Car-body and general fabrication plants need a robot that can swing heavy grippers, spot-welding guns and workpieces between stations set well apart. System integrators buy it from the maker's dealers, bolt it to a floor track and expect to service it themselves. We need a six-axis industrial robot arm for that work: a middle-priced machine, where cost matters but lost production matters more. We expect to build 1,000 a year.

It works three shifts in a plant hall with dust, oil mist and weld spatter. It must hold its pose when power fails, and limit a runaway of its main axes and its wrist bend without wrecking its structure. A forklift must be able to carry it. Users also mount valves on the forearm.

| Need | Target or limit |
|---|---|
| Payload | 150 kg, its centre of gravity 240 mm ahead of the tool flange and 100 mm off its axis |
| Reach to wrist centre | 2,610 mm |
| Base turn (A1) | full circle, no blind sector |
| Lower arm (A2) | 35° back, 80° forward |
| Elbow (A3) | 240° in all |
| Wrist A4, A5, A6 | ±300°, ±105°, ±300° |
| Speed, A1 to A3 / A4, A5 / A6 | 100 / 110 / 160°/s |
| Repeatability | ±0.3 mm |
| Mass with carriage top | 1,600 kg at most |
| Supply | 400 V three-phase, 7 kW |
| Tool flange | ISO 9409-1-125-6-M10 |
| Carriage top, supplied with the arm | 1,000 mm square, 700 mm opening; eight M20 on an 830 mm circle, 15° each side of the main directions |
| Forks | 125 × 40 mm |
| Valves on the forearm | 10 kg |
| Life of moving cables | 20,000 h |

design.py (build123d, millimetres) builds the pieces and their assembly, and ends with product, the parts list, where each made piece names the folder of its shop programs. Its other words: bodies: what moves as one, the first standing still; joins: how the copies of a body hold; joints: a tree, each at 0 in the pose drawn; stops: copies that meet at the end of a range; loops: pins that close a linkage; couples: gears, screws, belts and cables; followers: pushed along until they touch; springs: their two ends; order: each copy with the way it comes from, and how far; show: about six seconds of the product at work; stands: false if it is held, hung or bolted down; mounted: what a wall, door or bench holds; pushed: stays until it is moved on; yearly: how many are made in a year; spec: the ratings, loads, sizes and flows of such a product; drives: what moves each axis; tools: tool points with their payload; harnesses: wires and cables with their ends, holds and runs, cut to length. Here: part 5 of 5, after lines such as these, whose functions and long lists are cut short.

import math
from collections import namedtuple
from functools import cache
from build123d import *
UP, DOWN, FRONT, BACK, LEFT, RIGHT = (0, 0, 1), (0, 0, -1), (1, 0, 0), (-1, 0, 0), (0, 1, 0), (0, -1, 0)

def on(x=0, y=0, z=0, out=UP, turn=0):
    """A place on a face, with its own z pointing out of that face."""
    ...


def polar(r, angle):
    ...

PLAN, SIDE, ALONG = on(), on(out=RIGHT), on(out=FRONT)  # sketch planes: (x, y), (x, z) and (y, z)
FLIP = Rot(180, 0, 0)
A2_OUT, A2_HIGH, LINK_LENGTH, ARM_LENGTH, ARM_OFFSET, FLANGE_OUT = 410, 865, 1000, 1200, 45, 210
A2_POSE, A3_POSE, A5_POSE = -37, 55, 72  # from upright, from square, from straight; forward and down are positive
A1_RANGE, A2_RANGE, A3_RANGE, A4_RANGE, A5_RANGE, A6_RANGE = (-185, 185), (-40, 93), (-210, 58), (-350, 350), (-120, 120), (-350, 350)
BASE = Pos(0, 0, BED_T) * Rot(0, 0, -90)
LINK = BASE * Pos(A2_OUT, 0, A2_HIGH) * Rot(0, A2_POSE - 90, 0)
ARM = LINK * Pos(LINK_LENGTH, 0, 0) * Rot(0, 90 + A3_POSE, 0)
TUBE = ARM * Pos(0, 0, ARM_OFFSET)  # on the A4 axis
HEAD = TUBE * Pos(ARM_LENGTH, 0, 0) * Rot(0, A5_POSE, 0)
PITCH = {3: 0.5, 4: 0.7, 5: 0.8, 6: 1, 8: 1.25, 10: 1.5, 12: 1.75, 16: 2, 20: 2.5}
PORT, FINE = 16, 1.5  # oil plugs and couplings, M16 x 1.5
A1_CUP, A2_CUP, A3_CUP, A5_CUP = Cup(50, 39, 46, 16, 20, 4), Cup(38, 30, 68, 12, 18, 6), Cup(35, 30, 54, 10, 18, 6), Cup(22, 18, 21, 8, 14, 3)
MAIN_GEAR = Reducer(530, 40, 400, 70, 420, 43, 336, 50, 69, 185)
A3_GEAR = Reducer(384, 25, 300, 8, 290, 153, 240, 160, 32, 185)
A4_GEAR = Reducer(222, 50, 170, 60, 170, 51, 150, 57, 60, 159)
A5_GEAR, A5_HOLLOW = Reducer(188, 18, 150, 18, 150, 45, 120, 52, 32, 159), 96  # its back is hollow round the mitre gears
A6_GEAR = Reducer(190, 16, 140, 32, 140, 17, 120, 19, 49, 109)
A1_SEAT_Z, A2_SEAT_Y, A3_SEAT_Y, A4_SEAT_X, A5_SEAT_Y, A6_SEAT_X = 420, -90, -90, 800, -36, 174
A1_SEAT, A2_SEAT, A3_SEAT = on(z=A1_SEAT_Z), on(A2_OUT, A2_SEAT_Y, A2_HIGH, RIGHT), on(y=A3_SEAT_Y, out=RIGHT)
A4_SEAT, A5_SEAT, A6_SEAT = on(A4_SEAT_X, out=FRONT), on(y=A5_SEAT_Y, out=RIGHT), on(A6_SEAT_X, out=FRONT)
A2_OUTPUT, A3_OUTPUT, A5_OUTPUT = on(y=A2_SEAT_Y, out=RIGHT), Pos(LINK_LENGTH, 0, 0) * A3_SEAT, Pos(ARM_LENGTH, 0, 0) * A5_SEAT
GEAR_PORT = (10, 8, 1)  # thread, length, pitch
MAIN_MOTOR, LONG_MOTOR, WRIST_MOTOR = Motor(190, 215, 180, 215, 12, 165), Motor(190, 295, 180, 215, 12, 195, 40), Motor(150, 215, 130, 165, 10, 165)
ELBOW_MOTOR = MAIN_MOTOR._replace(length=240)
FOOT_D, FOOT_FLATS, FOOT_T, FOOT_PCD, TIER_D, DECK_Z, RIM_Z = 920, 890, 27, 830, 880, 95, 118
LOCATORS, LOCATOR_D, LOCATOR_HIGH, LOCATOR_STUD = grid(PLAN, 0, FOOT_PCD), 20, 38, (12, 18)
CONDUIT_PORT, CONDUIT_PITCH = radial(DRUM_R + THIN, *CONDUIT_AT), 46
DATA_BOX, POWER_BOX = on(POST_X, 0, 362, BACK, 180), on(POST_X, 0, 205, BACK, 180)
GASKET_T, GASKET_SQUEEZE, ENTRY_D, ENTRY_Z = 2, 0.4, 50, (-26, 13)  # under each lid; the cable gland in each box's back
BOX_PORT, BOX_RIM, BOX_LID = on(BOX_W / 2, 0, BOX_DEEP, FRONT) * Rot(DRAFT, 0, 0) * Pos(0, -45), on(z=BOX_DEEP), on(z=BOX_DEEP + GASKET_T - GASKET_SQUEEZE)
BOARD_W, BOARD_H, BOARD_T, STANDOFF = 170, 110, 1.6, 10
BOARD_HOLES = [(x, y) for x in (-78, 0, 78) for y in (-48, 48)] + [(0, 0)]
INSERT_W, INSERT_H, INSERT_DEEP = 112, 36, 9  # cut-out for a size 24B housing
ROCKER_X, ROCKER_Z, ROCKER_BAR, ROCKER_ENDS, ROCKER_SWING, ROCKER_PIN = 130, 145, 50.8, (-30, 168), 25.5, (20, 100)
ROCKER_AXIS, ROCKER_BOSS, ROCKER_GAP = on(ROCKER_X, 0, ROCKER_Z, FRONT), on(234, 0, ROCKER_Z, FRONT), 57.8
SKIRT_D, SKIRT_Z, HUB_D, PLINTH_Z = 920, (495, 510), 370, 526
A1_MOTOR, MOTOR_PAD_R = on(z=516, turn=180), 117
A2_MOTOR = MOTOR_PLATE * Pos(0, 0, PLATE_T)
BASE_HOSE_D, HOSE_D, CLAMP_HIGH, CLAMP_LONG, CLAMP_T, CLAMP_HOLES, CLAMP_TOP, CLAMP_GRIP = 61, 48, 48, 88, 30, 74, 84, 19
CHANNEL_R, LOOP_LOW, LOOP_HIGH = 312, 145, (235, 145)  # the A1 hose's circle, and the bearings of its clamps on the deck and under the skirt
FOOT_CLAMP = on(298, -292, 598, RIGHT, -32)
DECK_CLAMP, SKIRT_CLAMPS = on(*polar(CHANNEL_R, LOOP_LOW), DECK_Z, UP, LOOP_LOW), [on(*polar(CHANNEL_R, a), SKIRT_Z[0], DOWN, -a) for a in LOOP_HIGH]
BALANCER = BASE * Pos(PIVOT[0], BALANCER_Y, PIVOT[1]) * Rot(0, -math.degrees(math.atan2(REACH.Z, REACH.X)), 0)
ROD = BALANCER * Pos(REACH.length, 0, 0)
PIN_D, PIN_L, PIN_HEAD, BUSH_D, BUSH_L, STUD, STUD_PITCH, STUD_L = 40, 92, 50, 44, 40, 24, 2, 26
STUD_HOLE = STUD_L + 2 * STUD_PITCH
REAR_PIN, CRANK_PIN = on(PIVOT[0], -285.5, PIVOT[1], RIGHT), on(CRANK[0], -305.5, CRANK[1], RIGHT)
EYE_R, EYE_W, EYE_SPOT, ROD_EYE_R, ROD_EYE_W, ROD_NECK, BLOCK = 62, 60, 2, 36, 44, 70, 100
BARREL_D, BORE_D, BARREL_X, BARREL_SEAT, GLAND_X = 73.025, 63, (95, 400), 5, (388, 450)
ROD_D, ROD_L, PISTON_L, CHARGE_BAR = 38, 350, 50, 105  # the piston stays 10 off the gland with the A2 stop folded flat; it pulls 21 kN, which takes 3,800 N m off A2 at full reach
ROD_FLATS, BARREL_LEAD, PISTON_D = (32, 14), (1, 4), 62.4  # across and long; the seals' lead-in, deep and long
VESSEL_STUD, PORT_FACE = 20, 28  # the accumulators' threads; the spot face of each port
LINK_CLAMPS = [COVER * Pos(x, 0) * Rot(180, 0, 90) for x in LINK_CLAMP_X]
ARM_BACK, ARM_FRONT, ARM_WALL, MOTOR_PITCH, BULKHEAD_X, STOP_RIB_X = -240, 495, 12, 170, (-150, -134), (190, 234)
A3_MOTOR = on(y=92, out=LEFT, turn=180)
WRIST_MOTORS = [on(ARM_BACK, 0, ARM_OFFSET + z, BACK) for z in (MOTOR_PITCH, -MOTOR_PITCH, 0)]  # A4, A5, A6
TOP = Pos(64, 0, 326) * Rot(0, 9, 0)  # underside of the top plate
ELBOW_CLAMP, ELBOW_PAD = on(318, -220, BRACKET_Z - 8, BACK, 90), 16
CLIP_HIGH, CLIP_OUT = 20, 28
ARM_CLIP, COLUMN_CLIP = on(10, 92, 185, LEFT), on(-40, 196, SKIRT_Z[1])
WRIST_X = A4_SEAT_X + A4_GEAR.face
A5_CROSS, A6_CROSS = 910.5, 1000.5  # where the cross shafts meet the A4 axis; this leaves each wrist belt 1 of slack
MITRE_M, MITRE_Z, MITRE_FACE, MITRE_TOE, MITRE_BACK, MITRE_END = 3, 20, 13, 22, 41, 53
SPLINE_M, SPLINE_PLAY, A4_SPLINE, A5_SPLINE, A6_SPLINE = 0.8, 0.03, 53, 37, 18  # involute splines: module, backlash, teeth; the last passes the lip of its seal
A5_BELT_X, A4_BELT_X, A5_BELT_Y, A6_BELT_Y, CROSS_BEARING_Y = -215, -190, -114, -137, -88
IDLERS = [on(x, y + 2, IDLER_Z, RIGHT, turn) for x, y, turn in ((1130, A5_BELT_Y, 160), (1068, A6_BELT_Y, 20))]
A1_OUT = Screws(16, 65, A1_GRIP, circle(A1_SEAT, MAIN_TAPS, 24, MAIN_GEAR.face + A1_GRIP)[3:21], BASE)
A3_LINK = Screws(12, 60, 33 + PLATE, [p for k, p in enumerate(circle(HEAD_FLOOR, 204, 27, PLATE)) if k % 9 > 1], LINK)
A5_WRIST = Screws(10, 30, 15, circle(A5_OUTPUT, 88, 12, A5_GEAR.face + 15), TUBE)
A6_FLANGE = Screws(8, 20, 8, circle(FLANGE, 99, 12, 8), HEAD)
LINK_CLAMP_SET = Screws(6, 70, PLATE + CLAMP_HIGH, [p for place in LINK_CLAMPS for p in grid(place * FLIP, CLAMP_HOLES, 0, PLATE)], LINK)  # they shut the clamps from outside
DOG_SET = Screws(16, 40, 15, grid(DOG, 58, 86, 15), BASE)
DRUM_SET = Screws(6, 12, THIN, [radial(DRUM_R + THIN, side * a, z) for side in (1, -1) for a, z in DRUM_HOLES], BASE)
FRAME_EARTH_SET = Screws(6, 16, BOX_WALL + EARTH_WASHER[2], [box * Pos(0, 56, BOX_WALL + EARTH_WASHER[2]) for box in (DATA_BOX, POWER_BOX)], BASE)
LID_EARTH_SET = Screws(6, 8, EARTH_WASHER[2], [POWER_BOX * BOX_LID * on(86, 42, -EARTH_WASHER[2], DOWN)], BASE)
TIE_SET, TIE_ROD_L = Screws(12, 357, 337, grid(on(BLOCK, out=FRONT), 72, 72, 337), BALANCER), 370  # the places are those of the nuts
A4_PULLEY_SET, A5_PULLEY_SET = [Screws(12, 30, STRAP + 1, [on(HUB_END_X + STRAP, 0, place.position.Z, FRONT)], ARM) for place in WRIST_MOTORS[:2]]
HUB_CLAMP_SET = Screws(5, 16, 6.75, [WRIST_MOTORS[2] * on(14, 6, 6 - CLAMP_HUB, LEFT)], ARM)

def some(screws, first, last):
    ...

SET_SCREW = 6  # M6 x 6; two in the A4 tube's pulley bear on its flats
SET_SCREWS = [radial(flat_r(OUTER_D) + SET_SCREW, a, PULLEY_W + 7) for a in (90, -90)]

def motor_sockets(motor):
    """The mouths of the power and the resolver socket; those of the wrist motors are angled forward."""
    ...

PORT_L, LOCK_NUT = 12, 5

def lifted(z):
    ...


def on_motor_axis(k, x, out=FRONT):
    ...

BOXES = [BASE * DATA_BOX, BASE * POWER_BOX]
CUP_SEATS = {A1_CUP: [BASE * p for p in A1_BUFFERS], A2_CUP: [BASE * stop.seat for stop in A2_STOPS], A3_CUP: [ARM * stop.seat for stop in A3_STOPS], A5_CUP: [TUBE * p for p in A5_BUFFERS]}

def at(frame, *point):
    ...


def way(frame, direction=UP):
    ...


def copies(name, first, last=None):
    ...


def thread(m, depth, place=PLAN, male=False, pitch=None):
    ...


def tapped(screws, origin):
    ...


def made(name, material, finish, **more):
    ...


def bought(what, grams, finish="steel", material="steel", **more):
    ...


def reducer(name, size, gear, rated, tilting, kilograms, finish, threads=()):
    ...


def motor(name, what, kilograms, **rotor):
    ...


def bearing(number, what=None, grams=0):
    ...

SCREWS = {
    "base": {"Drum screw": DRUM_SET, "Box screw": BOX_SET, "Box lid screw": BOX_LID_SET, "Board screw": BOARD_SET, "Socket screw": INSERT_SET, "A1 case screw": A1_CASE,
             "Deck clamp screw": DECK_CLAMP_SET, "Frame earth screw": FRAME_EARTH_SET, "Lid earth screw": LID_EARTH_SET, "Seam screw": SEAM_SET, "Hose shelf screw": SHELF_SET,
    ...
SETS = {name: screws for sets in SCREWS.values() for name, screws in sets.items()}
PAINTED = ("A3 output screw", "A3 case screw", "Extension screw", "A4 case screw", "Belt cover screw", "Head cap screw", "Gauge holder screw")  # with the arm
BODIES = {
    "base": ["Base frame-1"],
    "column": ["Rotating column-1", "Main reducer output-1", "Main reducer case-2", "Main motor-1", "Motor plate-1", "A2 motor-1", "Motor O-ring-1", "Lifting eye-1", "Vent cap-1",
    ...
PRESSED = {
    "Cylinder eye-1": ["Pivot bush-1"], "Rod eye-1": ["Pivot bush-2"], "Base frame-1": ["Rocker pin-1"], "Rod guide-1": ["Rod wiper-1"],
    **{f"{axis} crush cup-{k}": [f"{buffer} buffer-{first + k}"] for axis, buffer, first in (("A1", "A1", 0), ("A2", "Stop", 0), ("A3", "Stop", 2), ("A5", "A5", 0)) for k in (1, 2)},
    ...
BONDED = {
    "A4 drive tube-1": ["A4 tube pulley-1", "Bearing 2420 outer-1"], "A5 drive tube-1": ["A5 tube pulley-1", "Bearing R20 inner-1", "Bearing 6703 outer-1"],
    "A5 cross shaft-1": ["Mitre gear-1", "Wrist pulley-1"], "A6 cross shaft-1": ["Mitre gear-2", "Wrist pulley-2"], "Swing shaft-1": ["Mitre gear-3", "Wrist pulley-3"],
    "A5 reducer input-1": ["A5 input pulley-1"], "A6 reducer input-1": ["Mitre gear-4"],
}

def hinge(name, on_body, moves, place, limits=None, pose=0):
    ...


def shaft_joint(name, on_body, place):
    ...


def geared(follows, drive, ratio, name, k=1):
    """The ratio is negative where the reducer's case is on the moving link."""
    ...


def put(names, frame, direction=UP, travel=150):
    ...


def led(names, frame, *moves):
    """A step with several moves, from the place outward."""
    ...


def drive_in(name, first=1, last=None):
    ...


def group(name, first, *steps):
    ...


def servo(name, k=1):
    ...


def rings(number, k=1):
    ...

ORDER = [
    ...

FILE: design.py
    group("tube bearing", rings(6810), put("Bearing retainer-1", TUBE, BACK), put("A4 tube pulley-1", TUBE, BACK), put("Hub circlip-1", TUBE, FRONT), put("@A4 tube", TUBE, FRONT),
          put("Pulley set screw-1", TUBE, UP, 60), put("Pulley set screw-2", TUBE, DOWN, 60), put("@A5 tube", TUBE, BACK, 1200), put("Bore circlip-1", TUBE, BACK),
          put("A5 tube pulley-1", TUBE, BACK), put("Tube circlip-1", TUBE, BACK)),
    put("@tube bearing", TUBE, BACK, 1200), drive_in("Retainer screw"),
    # the endless motor belts are threaded through the A6 motor's bore and hung on the tube pulleys; each motor's pulley then slides into its loop
    {"put": ["Motor belt-1"], "in_place": "threaded"}, {"put": ["Motor belt-2"], "in_place": "threaded"},
    *[step for k, axis in ((1, "A4"), (2, "A5")) for step in (
        group(f"wrist motor {k}", servo("Wrist", k), put(f"{axis} motor pulley-1", ARM, FRONT), put(f"Shaft end plate-{k}", ARM, FRONT), drive_in(f"{axis} pulley screw")),
        put(f"@wrist motor {k}", ARM, BACK), drive_in("Wrist motor screw", 4 * k - 3, 4 * k))],
    put(copies("Blanking plug", 6, 7), ARM, LEFT),
    group("A6 shaft", "A6 drive shaft-1", put("A6 spline end-1", ARM, FRONT)),
    group("A6 motor", servo("A6"), put("@A6 shaft", ARM, FRONT), drive_in("Hub clamp screw")), put("@A6 motor", ARM, BACK, 1600), drive_in("Wrist motor screw", 9, 12),
    put("Vent cap-1", BASE, UP, 60),
    group("supply plate", "Supply plate-1", put(["Angled coupling-1", *copies("Coupling", 5), *copies("Supply cap", 2)], BASE, RIGHT), put(copies("Coupling nut", 6), BASE, LEFT)),
    put("@supply plate", BASE, RIGHT), drive_in("Supply plate screw"),
    group("clamp bracket", "Clamp bracket-1", put("Bracket tube-1", BASE, LEFT)), put("@clamp bracket", BASE, FRONT, 250),
    led(copies("Clamp bracket screw", 2), BASE, (0, 0, 110), (250, 0, 0)),
    put("Column hose clamp-1", BASE, RIGHT), drive_in("Column clamp screw"),
    put("Column cable clip-1", BASE), drive_in("Column clip screw"), put("Arm cable clip-1", ARM, LEFT), drive_in("Arm clip screw"),
    group("link cover", "Link cover-1", put(copies("Hose clamp", 2), LINK, LEFT), drive_in("Link clamp screw"), put(copies("Holder stem", 2), LINK, RIGHT),
          put(copies("Hose holder", 2), LINK, RIGHT), put(copies("Holder washer", 2), LINK, FRONT, 60), put(copies("Holder nut", 2), LINK, FRONT, 60), drive_in("Link holder screw")),
    put("@link cover", LINK, RIGHT), drive_in("Link cover screw"),
    group("hose bracket", "Hose bracket-1", put("Hose holder-3", ARM), put("Holder washer-3", ARM, LEFT, 60),
          put("Holder nut-3", ARM, LEFT, 60), drive_in("Arm holder screw")),
    put("@hose bracket", ARM, RIGHT, 400), drive_in("Hose bracket screw"), put("Elbow hose clamp-1", ARM), drive_in("Elbow clamp screw"),
    *[step for k, gland in enumerate(("Signal", "Power"), 1) for step in (
        group(f"box {k}", f"Connector box-{k}", put(f"{gland} cable gland-1", BASE, FRONT), put(f"Gland nut-{k}", BASE, BACK)), put(f"@box {k}", BASE, BACK))],
    drive_in("Box screw"), put(copies("Earth washer", 2), BASE, BACK), drive_in("Frame earth screw"),
    put(copies("Lid gasket", 2), BASE, BACK), put(["Data socket-1", *copies("Blanking plug", 5)], BASE * DATA_BOX * BOX_PORT),
    put("Guard bow-1", ARM, LEFT), drive_in("Bow screw", 1, 2), drive_in("Bow screw", 3, 4),
    put("Plate spacer-1", ARM * TOP), put("Top plate-1", ARM * TOP), drive_in("Top plate screw"), drive_in("Spacer screw"),
    group("data lid", "Data box lid-1", put(copies("Standoff", len(BOARD_HOLES)), BASE, FRONT), put("Resolver board-1", BASE, FRONT), drive_in("Board screw")),
    group("power lid", "Power box lid-1", put("Motor socket-1", BASE, BACK), drive_in("Socket screw"), put("Earth washer-3", BASE, FRONT), drive_in("Lid earth screw")),
    put("@data lid", BASE, BACK), put("@power lid", BASE, BACK), drive_in("Box lid screw"),
    group("left drum", "Left drum cover-1", put("Drum band-1", BASE, LEFT), put("Conduit elbow-1", BASE * CONDUIT_PORT), drive_in("Conduit elbow screw"),
          put(copies("Conduit elbow nut", 2), BASE * CONDUIT_PORT, DOWN, 450), put("Drum liner-1", BASE, RIGHT), put(copies("Seam plate", 2), BASE, RIGHT),
          drive_in("Seam screw", 1, 1), drive_in("Seam screw", 2, 2)),
    group("right drum", "Right drum cover-1", put("Drum band-2", BASE, RIGHT), put("Drum liner-2", BASE, LEFT)),
    put("@left drum", BASE, LEFT, 500), put("@right drum", BASE, RIGHT, 500), *[drive_in("Drum screw", k, k) for k in range(1, len(DRUM_SET.places) + 1)],
    drive_in("Seam screw", 3, 3), drive_in("Seam screw", 4, 4),
]

# Supplies, all from the cabinet, which is a product of its own and holds the fuses, the servo drives, the brake outputs and the stop circuit that cuts both
#   400 V, three phases and earth from each axis's drive: motor socket, power cable, motor; 10 A rms for A1, 17 A for A2, 13 A for A3, 5 A for each wrist motor
#   24 V, 1 A from each brake output: motor socket, two cores of the same cable, brake
#   24 V, 0.5 A: data socket, data lead, resolver board; the board makes 9 V for the resolvers' carrier and 3.3 V for its logic
#   each resolver and temperature sensor: screened cable to J1 to J6 of the board, which reports over the two RS-422 pairs of the data lead
#   every screen is earthed all round, in its motor plug's shell and in the cable gland of its box; jacket and screen end there
RESOLVER_NETS = {k: (f"EXC{bridge}_HI", f"SIN{k}_HI", f"COS{k}_HI", f"KTY{k}", f"EXC{bridge}_LO", f"SIN{k}_LO", f"COS{k}_LO", "GND") for k, bridge in enumerate((1, 3, 1, 3, 2, 2), 1)}
RESOLVER_COLOURS = ("white", "green", "grey", "blue", "brown", "yellow", "pink", "red")
DATA_NETS, DATA_COLOURS = ("+24V", "TX_A", "RX_A", "GND", "TX_B", "RX_B"), ("red", "white", "green", "blue", "brown", "yellow")
MOTORS = [("Main motor-1", BASE * A1_MOTOR, MAIN_MOTOR, 2.5, 10), ("A2 motor-1", BASE * A2_MOTOR, LONG_MOTOR, 6, 17), ("A3 motor-1", ARM * A3_MOTOR, ELBOW_MOTOR, 4, 13),
          *[(copy, ARM * place, WRIST_MOTOR, 1.5, 5) for copy, place in zip([*copies("Wrist motor", 2), "A6 motor-1"], WRIST_MOTORS)]]  # copy, place, size, mm2, amps
MODULE_PITCH, JACKET, BASE_HOSE, HOSE = 17, 14, "conduit 46", "conduit 36"
SERVO_CABLE_D = {1.5: 9.5, 2.5: 10.5, 4: 12, 6: 14}  # four cores of this section, and a brake pair of 0.5


def socket(copy, plug, place, **more):
    return {"on": copy, "by": plug, "at": at(place), "out": way(place), "row": way(place, LEFT), **more}


def clamped(copy, place):
    return {"by": copy, "at": at(place, 0, 0, CLAMP_HIGH), "along": way(place, LEFT)}


def clipped(copy, place):
    return {"by": copy, "at": at(place, 0, 0, CLIP_HIGH), "along": way(place, FRONT)}


def entered(copy, place):
    return {"by": copy, "at": at(place, 0, 0, sum(ENTRY_Z) / 2), "along": way(place, DOWN)}


def stripped(place, r, axis):
    """Where a cable's jacket ends; the six fan out just inside their box."""
    return {"by": "strip", "at": at(place, *polar(r, 60 * axis), ENTRY_Z[1] + JACKET), "along": way(place, (*polar(r, 60 * axis), 16))}


def breakout(frame, point, along):
    return {"at": at(frame, *point), "along": way(frame, along)}


def via(frame, *points):
    return [at(frame, *p) for p in points]


def bundle(cover, *stations):
    return {"via": list(stations), "cover": cover}


def a1_loop(turn=36):
    """A lying U between the pedestal and the drum: out along the deck, up, and back under the skirt."""
    low, high = DECK_Z + CLAMP_HIGH, SKIRT_Z[0] - CLAMP_HIGH
    r = (high - low) / 2
    bend = [(turn - math.degrees(u / CHANNEL_R), low + r + v) for u, v in (polar(r, a) for a in (-90, -45, 0, 45, 90))]
    stations = [(a, low) for a in range(LOOP_LOW - 24, turn, -24)] + bend + [(a, high) for a in range(turn + 23, LOOP_HIGH[1] - 10, 23)]
    return via(BASE, *[(*polar(CHANNEL_R, a), z) for a, z in stations])


ENDS, CABLES, CORES = {}, [], []
for axis, (copy, place, size, mm2, amps) in enumerate(MOTORS, 1):
    module = BASE * POWER_BOX * BOX_LID * on((axis - 3.5) * MODULE_PITCH, 0, -INSERT_DEEP, DOWN)
    ENDS |= {f"X{axis}": socket("Motor socket-1", "screw", module, pitch=5), f"J{axis}": {"board": "Resolver board-1", "ref": f"J{axis}", "keyed": "numbered sleeves"},
             f"M{axis}": socket(copy, f"M{size.power} 6", place * motor_sockets(size)[0], keyed="numbered sleeves"),
             f"R{axis}": socket(copy, "M23 12", place * motor_sockets(size)[1], keyed="numbered sleeves"),
             f"S{axis}": stripped(BOXES[0], 6, axis), f"P{axis}": stripped(BOXES[1], 10, axis)}
    cores = [(f"U{axis}", "black", amps), (f"V{axis}", "brown", amps), (f"W{axis}", "grey", amps), ("PE", "green-yellow", 0),
             (f"BRAKE{axis}", "white 0.5 mm2", 1), (f"RETURN{axis}", "blue 0.5 mm2", 1)]
    CABLES += [{"kind": f"6x{mm2} screened robot cable", "d": SERVO_CABLE_D[mm2], "from": f"P{axis}", "to": f"M{axis}",
                "cores": [[net, str(k), str(pin), colour, load] for k, (pin, (net, colour, load)) in enumerate(zip((1, 2, 6, 3, 4, 5), cores), 1)]},
               {"kind": "8x0.14 screened robot cable, four twisted pairs", "from": f"S{axis}", "to": f"R{axis}",
                "cores": [[net, str(k), str(k), colour, 0.05] for k, (net, colour) in enumerate(zip(RESOLVER_NETS[axis], RESOLVER_COLOURS), 1)]}]
    CORES += [[net, f"X{axis}.{k}", f"P{axis}.{k}", f"{colour} flex" if "mm2" in colour else f"{mm2} mm2 {colour} flex", load] for k, (net, colour, load) in enumerate(cores, 1)]
    CORES += [[net, f"J{axis}.{k}", f"S{axis}.{k}", f"0.14 mm2 {colour}", 0.05] for k, (net, colour) in enumerate(zip(RESOLVER_NETS[axis], RESOLVER_COLOURS), 1)]

# The clamps and glands are split and the clips open; their screws, all reached from outside, are tightened once the cables lie in them
CABLE_SET = {
    "name": "Cable set", "after": "Data socket-1", "ends": ENDS, "cables": CABLES, "wires": CORES,
    "holds": {
        "power": entered("Power cable gland-1", BOXES[1]), "signals": entered("Signal cable gland-1", BOXES[0]), "post": breakout(BASE, (-298, 112, 156), (2, 6, -2)),
        "deck": clamped("Base hose clamp-1", BASE * DECK_CLAMP), "skirt": clamped("Base hose clamp-2", BASE * SKIRT_CLAMPS[0]),
        "hanger": clamped("Base hose clamp-3", BASE * SKIRT_CLAMPS[1]), "hood": breakout(BASE, (95, -320, 526), (12, 0, 1)),
        "leg": breakout(BASE, (210, -40, 560), LEFT), "turntable": clipped("Column cable clip-1", BASE * COLUMN_CLIP),
        "foot": clamped("Column hose clamp-1", BASE * FOOT_CLAMP), "link low": clamped("Hose clamp-1", LINK * LINK_CLAMPS[0]),
        "link high": clamped("Hose clamp-2", LINK * LINK_CLAMPS[1]), "elbow": clamped("Elbow hose clamp-1", ARM * ELBOW_CLAMP), "arm": clipped("Arm cable clip-1", ARM * ARM_CLIP),
    },

    "runs": [
        *[run for axis in range(1, 7) for run in ([f"X{axis}", 125, f"P{axis}"], [f"P{axis}", 35.5, "power"], [f"J{axis}", 100, f"S{axis}"], [f"S{axis}", 34.5, "signals"])],
        bundle("ties", "power", 196, "post"), bundle("ties", "signals", 300, *via(BASE, (-350, 5, 310), (-325, 35, 225)), "post"), bundle("ties", "post", 82, "deck"),
        bundle(BASE_HOSE, "deck", 1690, *a1_loop(), "hanger"), bundle(BASE_HOSE, "hanger", 490, *via(BASE, (*polar(CHANNEL_R, sum(LOOP_HIGH) / 2), SKIRT_Z[0] - CLAMP_HIGH)), "skirt"),
        bundle("sleeve", "skirt", 300, *via(BASE, (-90, -308, 458), (0, -318, 497)), "hood"),
        bundle("sleeve", "hood", 233, *via(BASE, (215, -335, 536)), "foot"),
        bundle("sleeve", "hood", 355, *via(BASE, (165, -280, 535), (205, -190, 556), (208, -100, 562)), "leg"),
        bundle("ties", "leg", 440, *via(BASE, (208, 110, 555), (150, 190, 542), (40, 198, 532)), "turntable"),
        *[["turntable", long, *via(BASE, (-170, 185, 535), (-275, 108 + y, 580), (-275, 30 + y, 660)), end] for end, long, y in (("M1", 480, 22), ("R1", 520, -22))],
        ["leg", 420, *via(BASE, (270, 75, 565), (395, 185, 590)), "M2"], ["leg", 390, *via(BASE, (255, 80, 580), (355, 190, 605)), "R2"],
        bundle(HOSE, "foot", 780, *via(LINK, (-60, -355, 40), (120, -358, 5)), "link low"), bundle(HOSE, "link low", 95, "link high"),
        # the elbow hose ends parallel to the A3 axis, so that it bends on 90 at least over the whole range
        bundle(HOSE, "link high", 980, *via(LINK, (800, -375, 30), (930, -420, 110)), *via(ARM, (-80, -430, 60), (70, -440, 170), (220, -385, 110)), "elbow"),
        bundle("sleeve", "elbow", 565, *via(ARM, (262, -135, 145), (228, -72, 215), (190, 20, 235), (115, 98, 205)), "arm"),
        *[["arm", long, *via(ARM, (-110, 135, 185), (-240, 190, 160), (-290, 240, 85 + z), (-245, 257, 12 + z)), end] for end, long, z in (("M3", 570, -22), ("R3", 535, 22))],
        ["arm", 335, "M4"], ["arm", 340, "R4"],
        *[["arm", long, *via(ARM, (-110 - z / 2, 112, 140), (-175 - z / 2, 112, 0), (-235, 102, z - 100)), end] for end, long, z in (("M5", 500, 22), ("R5", 535, -22))],
        *[["arm", long, *via(ARM, (-170, 104, 120 + z)), end] for end, long, z in (("M6", 366, 22), ("R6", 385, -22))],
    ],
}
DATA_LEAD = {
    "name": "Data lead", "after": "Data socket-1",
    "ends": {"J7": {"board": "Resolver board-1", "ref": "J7"}, "X7": socket("Data socket-1", "solder", BASE * DATA_BOX * BOX_PORT * on(z=-PORT_L, out=DOWN), pitch=2.5)},
    "runs": [bundle("twisted", "X7", 148, *via(BASE * DATA_BOX, (60, -10, 35), (45, 15, 28), (60, 38, 40)), "J7")],
    "wires": [[net, f"X7.{k}", f"J7.{k}", f"AWG24 {colour}", 0.5 if k in (1, 4) else 0.03] for k, (net, colour) in enumerate(zip(DATA_NETS, DATA_COLOURS), 1)],
}


def earth_lead(name, screw, place, leaves, x, long, *points):
    """From an earth terminal of the motor socket to a ring lug under a screw of its own."""
    lug = {"on": screw, "by": "ring M6", "at": at(BASE * place), "out": way(BASE * POWER_BOX, leaves), "row": way(BASE * place)}
    return {"name": name, "after": "Data socket-1", "ends": {"PE": socket("Motor socket-1", "screw", BASE * POWER_BOX * BOX_LID * on(x, 0, -INSERT_DEEP, DOWN)), "lug": lug},
            "runs": [["PE", long, *via(BASE * POWER_BOX, *points), "lug"]], "wires": [["PE", "PE.1", "lug.1", "6 mm2 green-yellow flex"]]}


EARTH_LEADS = [earth_lead("Frame earth lead", "Frame earth screw-2", FRAME_EARTH_SET.places[1], (-4, -1, 0), -52, 150, (-62, 5, 45), (-70, 30, 25), (-50, 42, 14)),
               earth_lead("Lid earth lead", "Lid earth screw-1", LID_EARTH_SET.places[0], RIGHT, 52, 150, (62, -10, 48), (82, -28, 62), (86, -8, 84))]

ORANGE, BLACK, GREY, DARK = "#dc6410 paint", "#1c1d1f paint", "#33363a paint", "blackened steel"
# The aluminium castings come solution treated and aged (T6), and 42CrMo4 quenched and tempered; the programs leave that out
IRON, CAST_ALU, ALU, MILD, TOUGH = "ductile iron", "aluminium A356", "aluminium 6061-T6", "mild steel S235", "alloy steel 42CrMo4"
CASE_STEEL, TUBE_STEEL, BRONZE = "case-hardening steel 16MnCr5", "structural steel S355", "phosphor bronze"
FINE_STUD, BIG_STUD = [thread(PORT, PORT_L, male=True, pitch=FINE)], [thread(20, PORT_L, male=True, pitch=FINE)]
RUBBER = {"finish": "black rubber", "material": "rubber"}

product = {
    "name": "Six-axis industrial robot arm",
    "yearly": 1000,
    "pieces": {
        **made("Mounting plate", MILD, "white paint"), **made("Drum liner", "ABS", "black plastic"),
        **{name: entry for axis, cup in zip((1, 2, 3, 5), CUP_SEATS) for name, entry in made(
            f"A{axis} crush cup", ALU, BLACK, threads=[thread(cup.m, cup.stud - 2 * PITCH[cup.m], lifted(-2 * PITCH[cup.m]), True)]).items()},
        **made("Seam plate", MILD, BLACK), **made("Hose shelf", MILD, BLACK), **made("Bearing retainer", MILD, DARK), **made("Shaft end plate", MILD, DARK),
        **made("Stop rocker", TOUGH, DARK), **made("Stop dog", TOUGH, DARK), **made("Notch post", TOUGH, DARK), **made("Lid gasket", "rubber NBR", "black rubber"),
        **made("Rod guide", BRONZE, "bronze"), **made("Pressure ring", TOUGH, ORANGE), **made("Gauge holder", MILD, ORANGE),
        **made("Base frame", IRON, ORANGE), **made("Left drum cover", MILD, BLACK), **made("Right drum cover", MILD, BLACK), **made("Drum band", MILD, BLACK),
        **made("Connector box", CAST_ALU, BLACK), **made("Data box lid", MILD, BLACK), **made("Power box lid", MILD, BLACK), **made("Resolver board", "FR4", "green"),
        **made("Rotating column", IRON, ORANGE, threads=[thread(STUD, STUD_HOLE, REAR_PIN * lifted(-PIN_L), pitch=STUD_PITCH)]),
        **made("Motor plate", CAST_ALU, ORANGE), **made("Supply plate", MILD, BLACK), **made("Clamp bracket", MILD, ORANGE), **made("Bracket tube", MILD, ORANGE),
        **made("Cylinder eye", IRON, BLACK), **made("Barrel", TUBE_STEEL, BLACK), **made("Gland block", IRON, BLACK), **made("Accumulator guard", MILD, BLACK),
        **made("Piston rod", TOUGH, "chrome", threads=[thread(STUD, STUD_L - 4, p, True, STUD_PITCH) for p in (lifted(-4), lifted(ROD_L + STUD_L))]),
        **made("Piston", IRON, "steel", threads=[thread(STUD, STUD_HOLE, on(out=DOWN), pitch=STUD_PITCH)]),
        **made("Rod eye", IRON, "silver paint", threads=[thread(STUD, STUD_HOLE, on(-ROD_NECK, out=BACK), pitch=STUD_PITCH)]),
        **made("Balancer pin", TOUGH, DARK, threads=[thread(STUD, STUD_L - 4, lifted(-PIN_L - 4), True, STUD_PITCH)]),
        **made("Link arm", CAST_ALU, ORANGE, threads=[thread(STUD, STUD_HOLE, CRANK_PIN * lifted(-PIN_L), pitch=STUD_PITCH)]),
        **made("Link cover", MILD, BLACK), **made("Hose holder", "PA6-GF30", "#5a8a1c plastic"), **made("Holder stem", ALU, "aluminium"),
        **made("Forearm", CAST_ALU, ORANGE), **made("Upper motor guard", CAST_ALU, GREY), **made("Lower motor guard", CAST_ALU, GREY), **made("Guard bow", CAST_ALU, BLACK),
        **made("Top plate", MILD, GREY), **made("Plate spacer", ALU, "#b9a988 paint"), **made("Hose bracket", CAST_ALU, BLACK),
        **made("Arm extension", CAST_ALU, ORANGE), **made("Wrist housing", CAST_ALU, ORANGE), **made("Wrist body", CAST_ALU, ORANGE), **made("Belt cover", CAST_ALU, ORANGE),
        **made("Bearing sleeve", ALU, "aluminium"), **made("Gear lid", MILD, ORANGE),
        **made("Swing head", CAST_ALU, ORANGE), **made("Head cap", CAST_ALU, ORANGE), **made("Tool flange", TOUGH, DARK),
        **made("A4 drive tube", TOUGH, "steel"), **made("A5 drive tube", TOUGH, "steel"), **made("A6 drive shaft", TOUGH, "steel"),
        **made("A4 spline end", CASE_STEEL, "steel"), **made("A5 spline end", CASE_STEEL, "steel"), **made("A6 spline end", CASE_STEEL, "steel"),
        **made("A5 cross shaft", TOUGH, "steel"), **made("A6 cross shaft", TOUGH, "steel"), **made("Swing shaft", CASE_STEEL, "steel"),
        **reducer("Main", 530, MAIN_GEAR, 5400, 20, (60, 62, 4), DARK, tapped(A1_OUT, A1_SEAT) + tapped(DOG_SET, A1_SEAT)),
        **reducer("A3", 384, A3_GEAR, 4400, 8.8, (30, 40, 2), ORANGE, tapped(A3_LINK, A3_OUTPUT)),
        **reducer("A4", "222 hollow", A4_GEAR, 1000, 2.4, (9, 9, 1), ORANGE), **reducer("A5", "188 hollow", A5_GEAR, 780, 2.1, (4.5, 4.4, 0.4), DARK, tapped(A5_WRIST, A5_OUTPUT)),
        **reducer("A6", 190, A6_GEAR, 600, 1.6, (3.2, 3.8, 1.2), ORANGE, tapped(A6_FLANGE, A6_SEAT)),
        **motor("Main", "AC servo motor 18 N m, 3100 rpm, 400 V, with resolver, temperature sensor, shaft seal and 24 V brake 36 N m", 24),
        **motor("A2", "AC servo motor 32 N m, 3100 rpm, 400 V, with resolver, temperature sensor, shaft seal and 24 V brake 60 N m", 36),
        **motor("A3", "AC servo motor 25 N m, 3100 rpm, 400 V, with resolver, temperature sensor, shaft seal and 24 V brake 36 N m", 29),
        **motor("Wrist", "AC servo motor 8 N m, 3000 rpm, 400 V, keyed shaft, with resolver, temperature sensor, shaft seal and 24 V brake 12 N m", 13,
                threads=tapped(A4_PULLEY_SET, WRIST_MOTORS[0])),
        **motor("A6", "AC servo motor 8 N m, 3000 rpm, 400 V, hollow shaft with clamping hub, resolver, temperature sensor, shaft seal and 24 V brake 12 N m", 13,
                threads=tapped(HUB_CLAMP_SET, WRIST_MOTORS[2])),
        **bearing(6003), **bearing(6005), **bearing(6810, "thin section bearing 50 x 65 x 7, radial, 6.1 kN", 52), **bearing(6910, "deep groove ball bearing 50 x 72 x 12, sealed", 130),
        **bearing("R20", "deep groove ball bearing R20-2RS, 31.75 x 57.15 x 12.7, sealed", 110),
        **bearing(2420, "thin section ball bearing RI-2420, 31.75 x 38.1 x 4, shielded and greased", 8),
        **bearing(6703, "thin section ball bearing 17 x 23 x 4, sealed", 4),
        "Pulley circlip": bought("shaft circlip DIN 471 17 x 1", 1, flexible=True), "Input circlip": bought("spiral retaining ring for a 32 shaft, light series", 1, flexible=True),
        "Tube circlip": bought("spiral retaining ring for a 1 1/4 inch shaft, light series", 1, flexible=True),
        "Hub circlip": bought("spiral retaining ring for a 50 shaft, light series", 3, flexible=True), "Pulley set screw": {"bought": "ISO4026 M6x6", "finish": DARK},
        "Bore circlip": bought("spiral retaining ring for a 2 1/4 inch bore, light series", 3, flexible=True),
        "Clocking pin": bought("slotted spring pin 8 x 16", 4), "Rocker pin": bought("hardened dowel pin 20 m6 x 100", 245), "Rocker washer": {"bought": "ISO7089 M20"},
        "Needle bearing": bought("drawn cup needle bearing HK1712", 12), "Pivot bush": bought("wrapped bronze bush 40 x 44 x 40, with grease grooves and a lip seal at each end", 88, "bronze", BRONZE),
        # gears and pulleys are stock sizes whose bores and hubs their maker finishes to order
        "Mitre gear": bought("ground mitre gear, module 3, 20 teeth, case hardened, bore 17 with flats", 250),
        "A5 tube mitre gear": bought(f"ground mitre gear, module 3, 20 teeth, case hardened, bore with involute spline of {A5_SPLINE} grooves", 300),
        "A6 shaft mitre gear": bought(f"ground mitre gear, module 3, 20 teeth, case hardened, bore with involute spline of {A6_SPLINE} grooves", 250),
        **{f"Idler {part}": bought("eccentric tensioning idler AT10, 15 teeth, 16 mm belt, flanged, with sealed bearing", 70) for part in ("hub", "wheel")},
        "Idler spacer": bought("steel spacer sleeve 8.4 x 20 x 23", 47),
        **{f"{axis} motor pulley": bought(f"steel timing pulley AT10, 24 teeth, 16 mm belt, bore 32 with keyway, {hub}", grams)
           for axis, hub, grams in (("A4", "hub on one side", 760), ("A5", "hub on both sides", 760))},
        "A4 tube pulley": bought("steel timing pulley AT10, 24 teeth, 16 mm belt, bore 44 with flats, bearing hub", 600, threads=[thread(SET_SCREW, SET_SCREW, p) for p in SET_SCREWS]),
        "A5 tube pulley": bought("steel timing pulley AT10, 24 teeth, 16 mm belt, bore 31.75 with flats", 530),
        "Wrist pulley": bought("steel timing pulley AT10, 20 teeth, 16 mm belt, bore 17 with flats", 380),
        "A5 input pulley": bought("steel timing pulley AT10, 20 teeth, 16 mm belt, bore 32 with flats", 280),
        **{name: bought(f"timing belt AT10, 16 wide, endless, {long} long", long / 10, **RUBBER, flexible=True)
           for name, long in (("Motor belt", 580), ("A5 wrist belt", 780), ("A6 wrist belt", 600))},
        "Shaft seal": bought("radial lip seal 17/30/7, FKM", 7, **RUBBER), "Rod seal": bought("polyurethane U-cup 38/46/7, 400 bar", 5, **RUBBER),
        "Motor O-ring": {"bought": "ORING 174x3"}, "Barrel O-ring": {"bought": "ORING 71x3"}, "Cap O-ring": {"bought": "ORING 165x2"},
        "Swing shaft seal": bought("radial lip seal 17/23/3, FKM", 2, **RUBBER), "A6 shaft seal": bought("radial lip seal 17/32/7, FKM", 8, **RUBBER),
        "Piston seal": bought("piston seal 63/52/4.2, PTFE-bronze slide ring on an NBR energiser, 400 bar", 8, **RUBBER),
        "Guide band": bought("PTFE-bronze guide band 9.5 x 1.5, cut from the roll", 8, "brown plastic", "PTFE", flexible=True),
        "Filling valve": bought("hydraulic filling coupling with check valve and cap, 400 bar, M16x1.5", 130, "brass", threads=FINE_STUD),
        "Drain valve": bought("hydraulic needle valve with lever and hose outlet, 400 bar, M16x1.5", 110, "zinc steel", threads=FINE_STUD),
        "Bleed valve": bought("hydraulic bleed valve, 400 bar, M16x1.5", 60, DARK, threads=FINE_STUD),
        "Relief valve": bought("pressure relief valve, sealed at 160 bar, M16x1.5", 100, DARK, threads=FINE_STUD),
        "Grease nipple": bought("grease nipple DIN71412 A M6", 3, "zinc steel", threads=[thread(6, 5.5, male=True)]),
        "Bellows clamp": bought("band clamp 70 to 90, 9 wide, black", 15, DARK), "Cuff clamp": bought("band clamp 32 to 50, 9 wide, stainless", 10),
        "Back-up ring": bought("back-up ring 72 x 76.8 x 1.4, PTFE, scarf cut", 2, "white plastic", "PTFE", flexible=True),
        "Rod wiper": bought("press-in rod wiper 38/46/5, polyurethane", 6, **RUBBER),
        "Port seal": bought("bonded seal M16, 16.7 x 24 x 1.5, nitrile, 400 bar", 2, "zinc steel"),
        "Accumulator seal": bought("bonded seal M20, 20.7 x 28 x 1.5, nitrile, 400 bar", 3, "zinc steel"),
        "Plug ring": bought("flat sealing ring DIN 7603 16 x 20 x 1.5, copper, for M16", 1.5, "copper", "copper"),
        "Accumulator": bought("diaphragm accumulator 4 l, 250 bar, nitrogen", 8500, BLACK, threads=[thread(20, VESSEL_STUD, male=True, pitch=FINE)]),
        "Pressure gauge": bought("back-entry pressure gauge 63, 0 to 250 bar, M16x1.5", 200, "white paint", threads=FINE_STUD),
        "Bellows": bought("rod bellows 38 x 108, 65 to 250 long, NBR", 250, **RUBBER, flexible=True),
        **{name: bought(f"polyurethane push-in buffer {cup.d} x {cup.buffer}, 95 Shore A, for a bore of {cup.bore}", grams, **RUBBER)
           for name, cup, grams in (("A1 buffer", A1_CUP, 12), ("Stop buffer", A3_CUP, 9), ("A5 buffer", A5_CUP, 2))},
        "Gear oil plug": bought("magnetic screw plug DIN908 M10x1, steel, hexagon socket 5", 8, DARK, threads=[thread(*GEAR_PORT[:2], male=True, pitch=GEAR_PORT[2])]),
        **{f"{name} cable gland": bought(f"split EMC cable gland M50x1.5, IP68, insert for six cables of {size}", 260, "nickel", "brass",
                                         threads=[thread(ENTRY_D, ENTRY_Z[1], lifted(ENTRY_Z[1]), True, FINE)]) for name, size in (("Signal", "5 to 7"), ("Power", "9 to 14"))},
        "Gland nut": bought("EMC lock nut M50x1.5, brass, 60 across flats, 5 high", 50, "nickel", "brass", threads=[thread(ENTRY_D, LOCK_NUT, lifted(LOCK_NUT), pitch=FINE)]),
        "Angled coupling": bought("angled swivel quick coupling for air and water, M16x1.5", 260, "brass", "brass", threads=FINE_STUD),
        **{name: bought("screw plug DIN908 M16x1.5, steel, hexagon socket 8", 22, DARK, threads=FINE_STUD) for name in ("Oil plug", "Sight plug")},
        "Blanking plug": bought("screw plug M20x1.5, steel, hexagon socket 10", 36, "zinc steel", threads=BIG_STUD),
        "Coupling": bought("quick coupling for air and water, M16x1.5", 130, "brass", "brass", threads=FINE_STUD),
        "Coupling nut": bought("lock nut M16x1.5, brass, 22 across flats, 5 high", 10, "brass", "brass", threads=[thread(PORT, LOCK_NUT, lifted(LOCK_NUT), pitch=FINE)]),
        "Breather": bought("breather with sintered filter, M16x1.5", 110, "brass", "brass", threads=FINE_STUD),
        "Supply cap": bought("fluted screw cap 44, polyamide, M20x1.5", 30, "black plastic", "PA6", threads=BIG_STUD),
        "Conduit elbow": bought("flanged conduit elbow 28, polyamide, with a stub of conduit", 90, "black plastic", "PA6"),
        "Vent cap": bought("breather cap 100 with filter, M16x1.5", 120, "#d8b820 plastic", "PA6", threads=FINE_STUD),
        "Lifting eye": bought("eye bolt DIN580 M20, 1200 kg, steel C15E", 450, DARK, threads=[thread(20, 30, male=True)]),
        "Gauge cartridge": bought("zeroing gauge cartridge M10 with sprung pin, 6 of stroke", 30, threads=[thread(10, PORT_L, male=True)]),
        "Base hose clamp": bought("split conduit clamp 61, polyamide", 130, "black plastic", "PA6"),
        **{name: bought(f"split conduit clamp 48, polyamide, {colour}, with brass inserts M6", 150, f"{look} plastic", "PA6", threads=tapped(some(LINK_CLAMP_SET, 0, 2), LINK_CLAMPS[0]))
           for name, colour, look in (("Hose clamp", "black", "black"), ("Elbow hose clamp", "orange", "#dc6410"))},
        "Column hose clamp": bought("split conduit clamp 48, polyamide, orange", 140, "#dc6410 plastic", "PA6"),
        "Arm cable clip": bought("cushioned P-clip 28", 30, "black rubber"), "Column cable clip": bought("cushioned P-clip 16", 20, "black rubber"),
        "Motor socket": bought("heavy-duty bulkhead socket size 24B, six motor modules 40 A 690 V", 450, "grey paint", "aluminium"),
        "Data socket": bought("M23 panel socket, 12 pins, M20x1.5", 60, "nickel", "brass", threads=BIG_STUD),
        "Standoff": bought("brass spacer bolt M3, 10 long, with stud", 2, "brass", "brass", threads=[thread(3, 7), thread(3, 6, lifted(-STANDOFF), True)]),
        "Locating pin": bought("locating pin 20 with M12 stud, hardened", 100, threads=[thread(*LOCATOR_STUD, male=True)]),
        "Foot bolt": {"bought": "ISO4017 M20x50", "finish": "zinc steel"}, "Foot washer": {"bought": "ISO7089 M20"}, "Earth washer": {"bought": "ISO7089 M6"},
        "Extension washer": {"bought": "ISO7089 M8", "finish": ORANGE}, "Wrist housing washer": {"bought": "ISO7089 M8"}, "A5 output washer": {"bought": "ISO7089 M10"},
        "A1 output washer": bought("hardened washer 17 x 30 x 3 for M16, 300 HV", 11, DARK),
        "Conduit elbow nut": {"bought": "ISO4032 M4"}, "Holder nut": {"bought": "ISO7040 M10"}, "Holder washer": bought("large or penny washer ISO7093 M10, 30 x 2.5, zinc steel", 12, "zinc steel"),
        "Tie rod": {"bought": f"ROD M12x{TIE_ROD_L}", "finish": DARK}, "Tie nut": {"bought": "ISO4032 M12", "finish": DARK},
        **{name: {"bought": f"ISO4762 M{screws.m}x{screws.length}", "finish": ORANGE if name in PAINTED else DARK} for name, screws in SETS.items()},
    },
    "bodies": {body: names + [c for name, screws in SCREWS.get(body, {}).items() for c in copies(name, len(screws.places))] for body, names in BODIES.items()},
    "joins": [[a, b, "press"] for a, others in PRESSED.items() for b in others] + [[a, b, "glue"] for a, others in BONDED.items() for b in others]
    + [["Drum band-1", "Left drum cover-1", "weld"], ["Drum band-2", "Right drum cover-1", "weld"]]  # spot welds
    + [["Bellows-1", "Rod guide-1", "press"], ["Bellows clamp-1", "Bellows-1", "clamp"], ["A6 rotor-1", "A6 drive shaft-1", "clamp"],
       ["Notch post-1", "Base frame-1", "glue"], ["Bracket tube-1", "Clamp bracket-1", "weld"]]
    + [["Drum liner-1", "Left drum cover-1", "glue"], ["Drum liner-2", "Right drum cover-1", "glue"]],
    "joints": [
        # the ranges are the controller's; buffers lie just past those of A1, A2, A3 and A5
        hinge("A1", "base", "column", BASE * A1_SEAT, A1_RANGE), hinge("A2", "column", "link arm", LINK * on(y=A2_SEAT_Y, out=LEFT), A2_RANGE, A2_POSE),
        hinge("A3", "link arm", "forearm", ARM * on(y=A3_SEAT_Y, out=LEFT), A3_RANGE, A3_POSE), hinge("A4", "forearm", "wrist", TUBE * A4_SEAT, A4_RANGE),
        hinge("A5", "wrist", "swing head", HEAD * on(y=A5_SEAT_Y, out=LEFT), A5_RANGE, A5_POSE), hinge("A6", "swing head", "flange", HEAD * A6_SEAT, A6_RANGE),
        shaft_joint("A1 rotor", "column", BASE * A1_MOTOR), shaft_joint("A2 rotor", "column", BASE * A2_MOTOR), shaft_joint("A3 rotor", "forearm", ARM * A3_MOTOR),
        shaft_joint("A4 tube", "forearm", TUBE * ALONG), shaft_joint("A4 rotor", "forearm", on_motor_axis(0, ARM_BACK)),
        shaft_joint("A5 input", "swing head", HEAD * on(y=A5_SEAT_Y, out=LEFT)), shaft_joint("A5 cross shaft", "wrist", TUBE * on(A5_CROSS, CROSS_BEARING_Y, 0, LEFT)),
        # the A5 tube and the A6 rotor with its shaft have one bearing in the wrist and the others in the forearm
        shaft_joint("A5 tube", "wrist", TUBE * on(WRIST_X, out=FRONT)), shaft_joint("A5 rotor", "forearm", on_motor_axis(1, ARM_BACK)),
        shaft_joint("A6 input", "swing head", HEAD * A6_SEAT), shaft_joint("swing shaft", "swing head", HEAD * on(y=MITRE_BACK, out=LEFT)),
        shaft_joint("A6 cross shaft", "wrist", TUBE * on(A6_CROSS, CROSS_BEARING_Y, 0, LEFT)), shaft_joint("A6 rotor", "wrist", TUBE * on(A6_CROSS + MITRE_BACK, out=FRONT)),
        shaft_joint("A5 idler", "wrist", TUBE * IDLERS[0] * FLIP), shaft_joint("A6 idler", "wrist", TUBE * IDLERS[1] * FLIP),
        hinge("balancer pivot", "column", "balancer", BALANCER * on(out=LEFT)),
        hinge("trailing stop", "base", "stop rocker", BASE * ROCKER_AXIS, (-2 * ROCKER_SWING, 0)),
        {"name": "balancer stroke", "type": "slide", "on": "balancer", "moves": "balancer rod", "at": at(BALANCER, GLAND_X[1], 0, 0), "axis": way(ROD, FRONT)},
    ],
    "stops": [{"joint": "trailing stop", "at": end, "between": ["Stop rocker-1", f"A1 buffer-{k}"]} for k, end in enumerate((0, -2 * ROCKER_SWING), 1)],
    "followers": [{"joint": "trailing stop", "between": ["Stop rocker-1", "Stop dog-1"], "pushed": True}],
    "loops": [{"between": ["balancer rod", "link arm"], "at": at(ROD), "axis": way(ROD, LEFT)}],
    "couples": [
        # a turn of A4 also turns the A5 and A6 motors once, and a turn of A5 both cross shafts; these terms are left out
        geared("A1 rotor", "A1", MAIN_GEAR.ratio - 1, "Main"), geared("A2 rotor", "A2", MAIN_GEAR.ratio, "Main", 2), geared("A3 rotor", "A3", -A3_GEAR.ratio, "A3"),
        geared("A4 tube", "A4", A4_GEAR.ratio, "A4"), geared("A5 input", "A5", -A5_GEAR.ratio, "A5"), geared("A6 input", "A6", A6_GEAR.ratio, "A6"),
        {"follows": "A4 rotor", "drive": "A4 tube", "between": ["A4 motor pulley-1", "A4 tube pulley-1"], "belt": "Motor belt-1"},
        {"follows": "A5 cross shaft", "drive": "A5 input", "between": ["Wrist pulley-1", "A5 input pulley-1"], "belt": "A5 wrist belt-1"},
        {"follows": "A5 tube", "drive": "A5 cross shaft", "ratio": -1, "between": ["A5 tube mitre gear-1", "Mitre gear-1"]},
        {"follows": "A5 rotor", "drive": "A5 tube", "between": ["A5 motor pulley-1", "A5 tube pulley-1"], "belt": "Motor belt-2"},
        {"follows": "swing shaft", "drive": "A6 input", "ratio": -1, "between": ["Mitre gear-3", "Mitre gear-4"]},
        {"follows": "A6 cross shaft", "drive": "swing shaft", "between": ["Wrist pulley-2", "Wrist pulley-3"], "belt": "A6 wrist belt-1"},
        {"follows": "A5 idler", "drive": "A5 input", "between": ["Idler wheel-1", "A5 input pulley-1"], "belt": "A5 wrist belt-1"},
        {"follows": "A6 idler", "drive": "swing shaft", "between": ["Idler wheel-2", "Wrist pulley-3"], "belt": "A6 wrist belt-1"},
        {"follows": "A6 rotor", "drive": "A6 cross shaft", "ratio": 1, "between": ["A6 shaft mitre gear-1", "Mitre gear-2"]},
    ],
    # the bellows only follows the rod; the spring is the accumulators' nitrogen, which pulls the rod in through the oil
    "springs": [{"copy": "Bellows-1", "from": ["balancer", at(BALANCER, GLAND_X[1], 0, 0)], "to": ["balancer rod", at(ROD, -ROD_NECK - ROD_FLATS[1], 0, 0)]}],
    "drives": [
        {"joint": "A1", "by": servo("Main"), "rated": 2800, "peak": 7800, "speed": 100, "brake": True},
        {"joint": "A2", "by": servo("A2"), "rated": 4900, "peak": 12000, "speed": 100, "brake": True},  # the balancer leaves it 3,400 of 7,200 N m
        {"joint": "A3", "by": servo("A3"), "rated": 3900, "peak": 7800, "speed": 100, "brake": True},  # the payload, 240 off the flange, asks 3,200 N m
        {"joint": "A4", "by": servo("Wrist", 1), "rated": 900, "peak": 2000, "speed": 110, "brake": True},
        {"joint": "A5", "by": servo("Wrist", 2), "rated": 780, "peak": 1800, "speed": 110, "brake": True, "with": "A4"},
        {"joint": "A6", "by": servo("A6"), "rated": 500, "peak": 1200, "speed": 160, "brake": True, "with": "A4"},  # and with A5
    ],
    "tools": [{"on": "Tool flange-1", "at": at(HEAD, FLANGE_OUT, 0, 0), "payload_kg": 150}],
    "harnesses": [CABLE_SET, DATA_LEAD, *EARTH_LEADS],
    "order": ORDER,
    "show": [
        {"move": {"A1": -50, "A2": 75, "A3": -50, "A5": -25}, "seconds": 1.6},
        {"move": {"A2": 35, "A3": -65, "A5": 30, "A6": 120}, "seconds": 1},
        {"move": {"A1": 70, "A2": 55, "A3": -85, "A4": 90, "A5": -20, "A6": -90}, "seconds": 1.8},
        {"move": {"A4": 0, "A5": -125}, "seconds": 1.2},
        {"move": {"A1": 0, "A2": 0, "A3": 0, "A5": 0, "A6": 0}, "seconds": 1.6},
    ],
    "stands": False,
    "mounted": ["Mounting plate-1"],
    "spec": {"grams": 1257000, "volts": 400, "watts": 7000, "mates": [["Tool flange-1", "PCD 125"]],  # 1,135 kg, an estimate, and the plate's 122 kg
             "loads": [{"in": "Barrel-1", "bar": CHARGE_BAR}]},
}
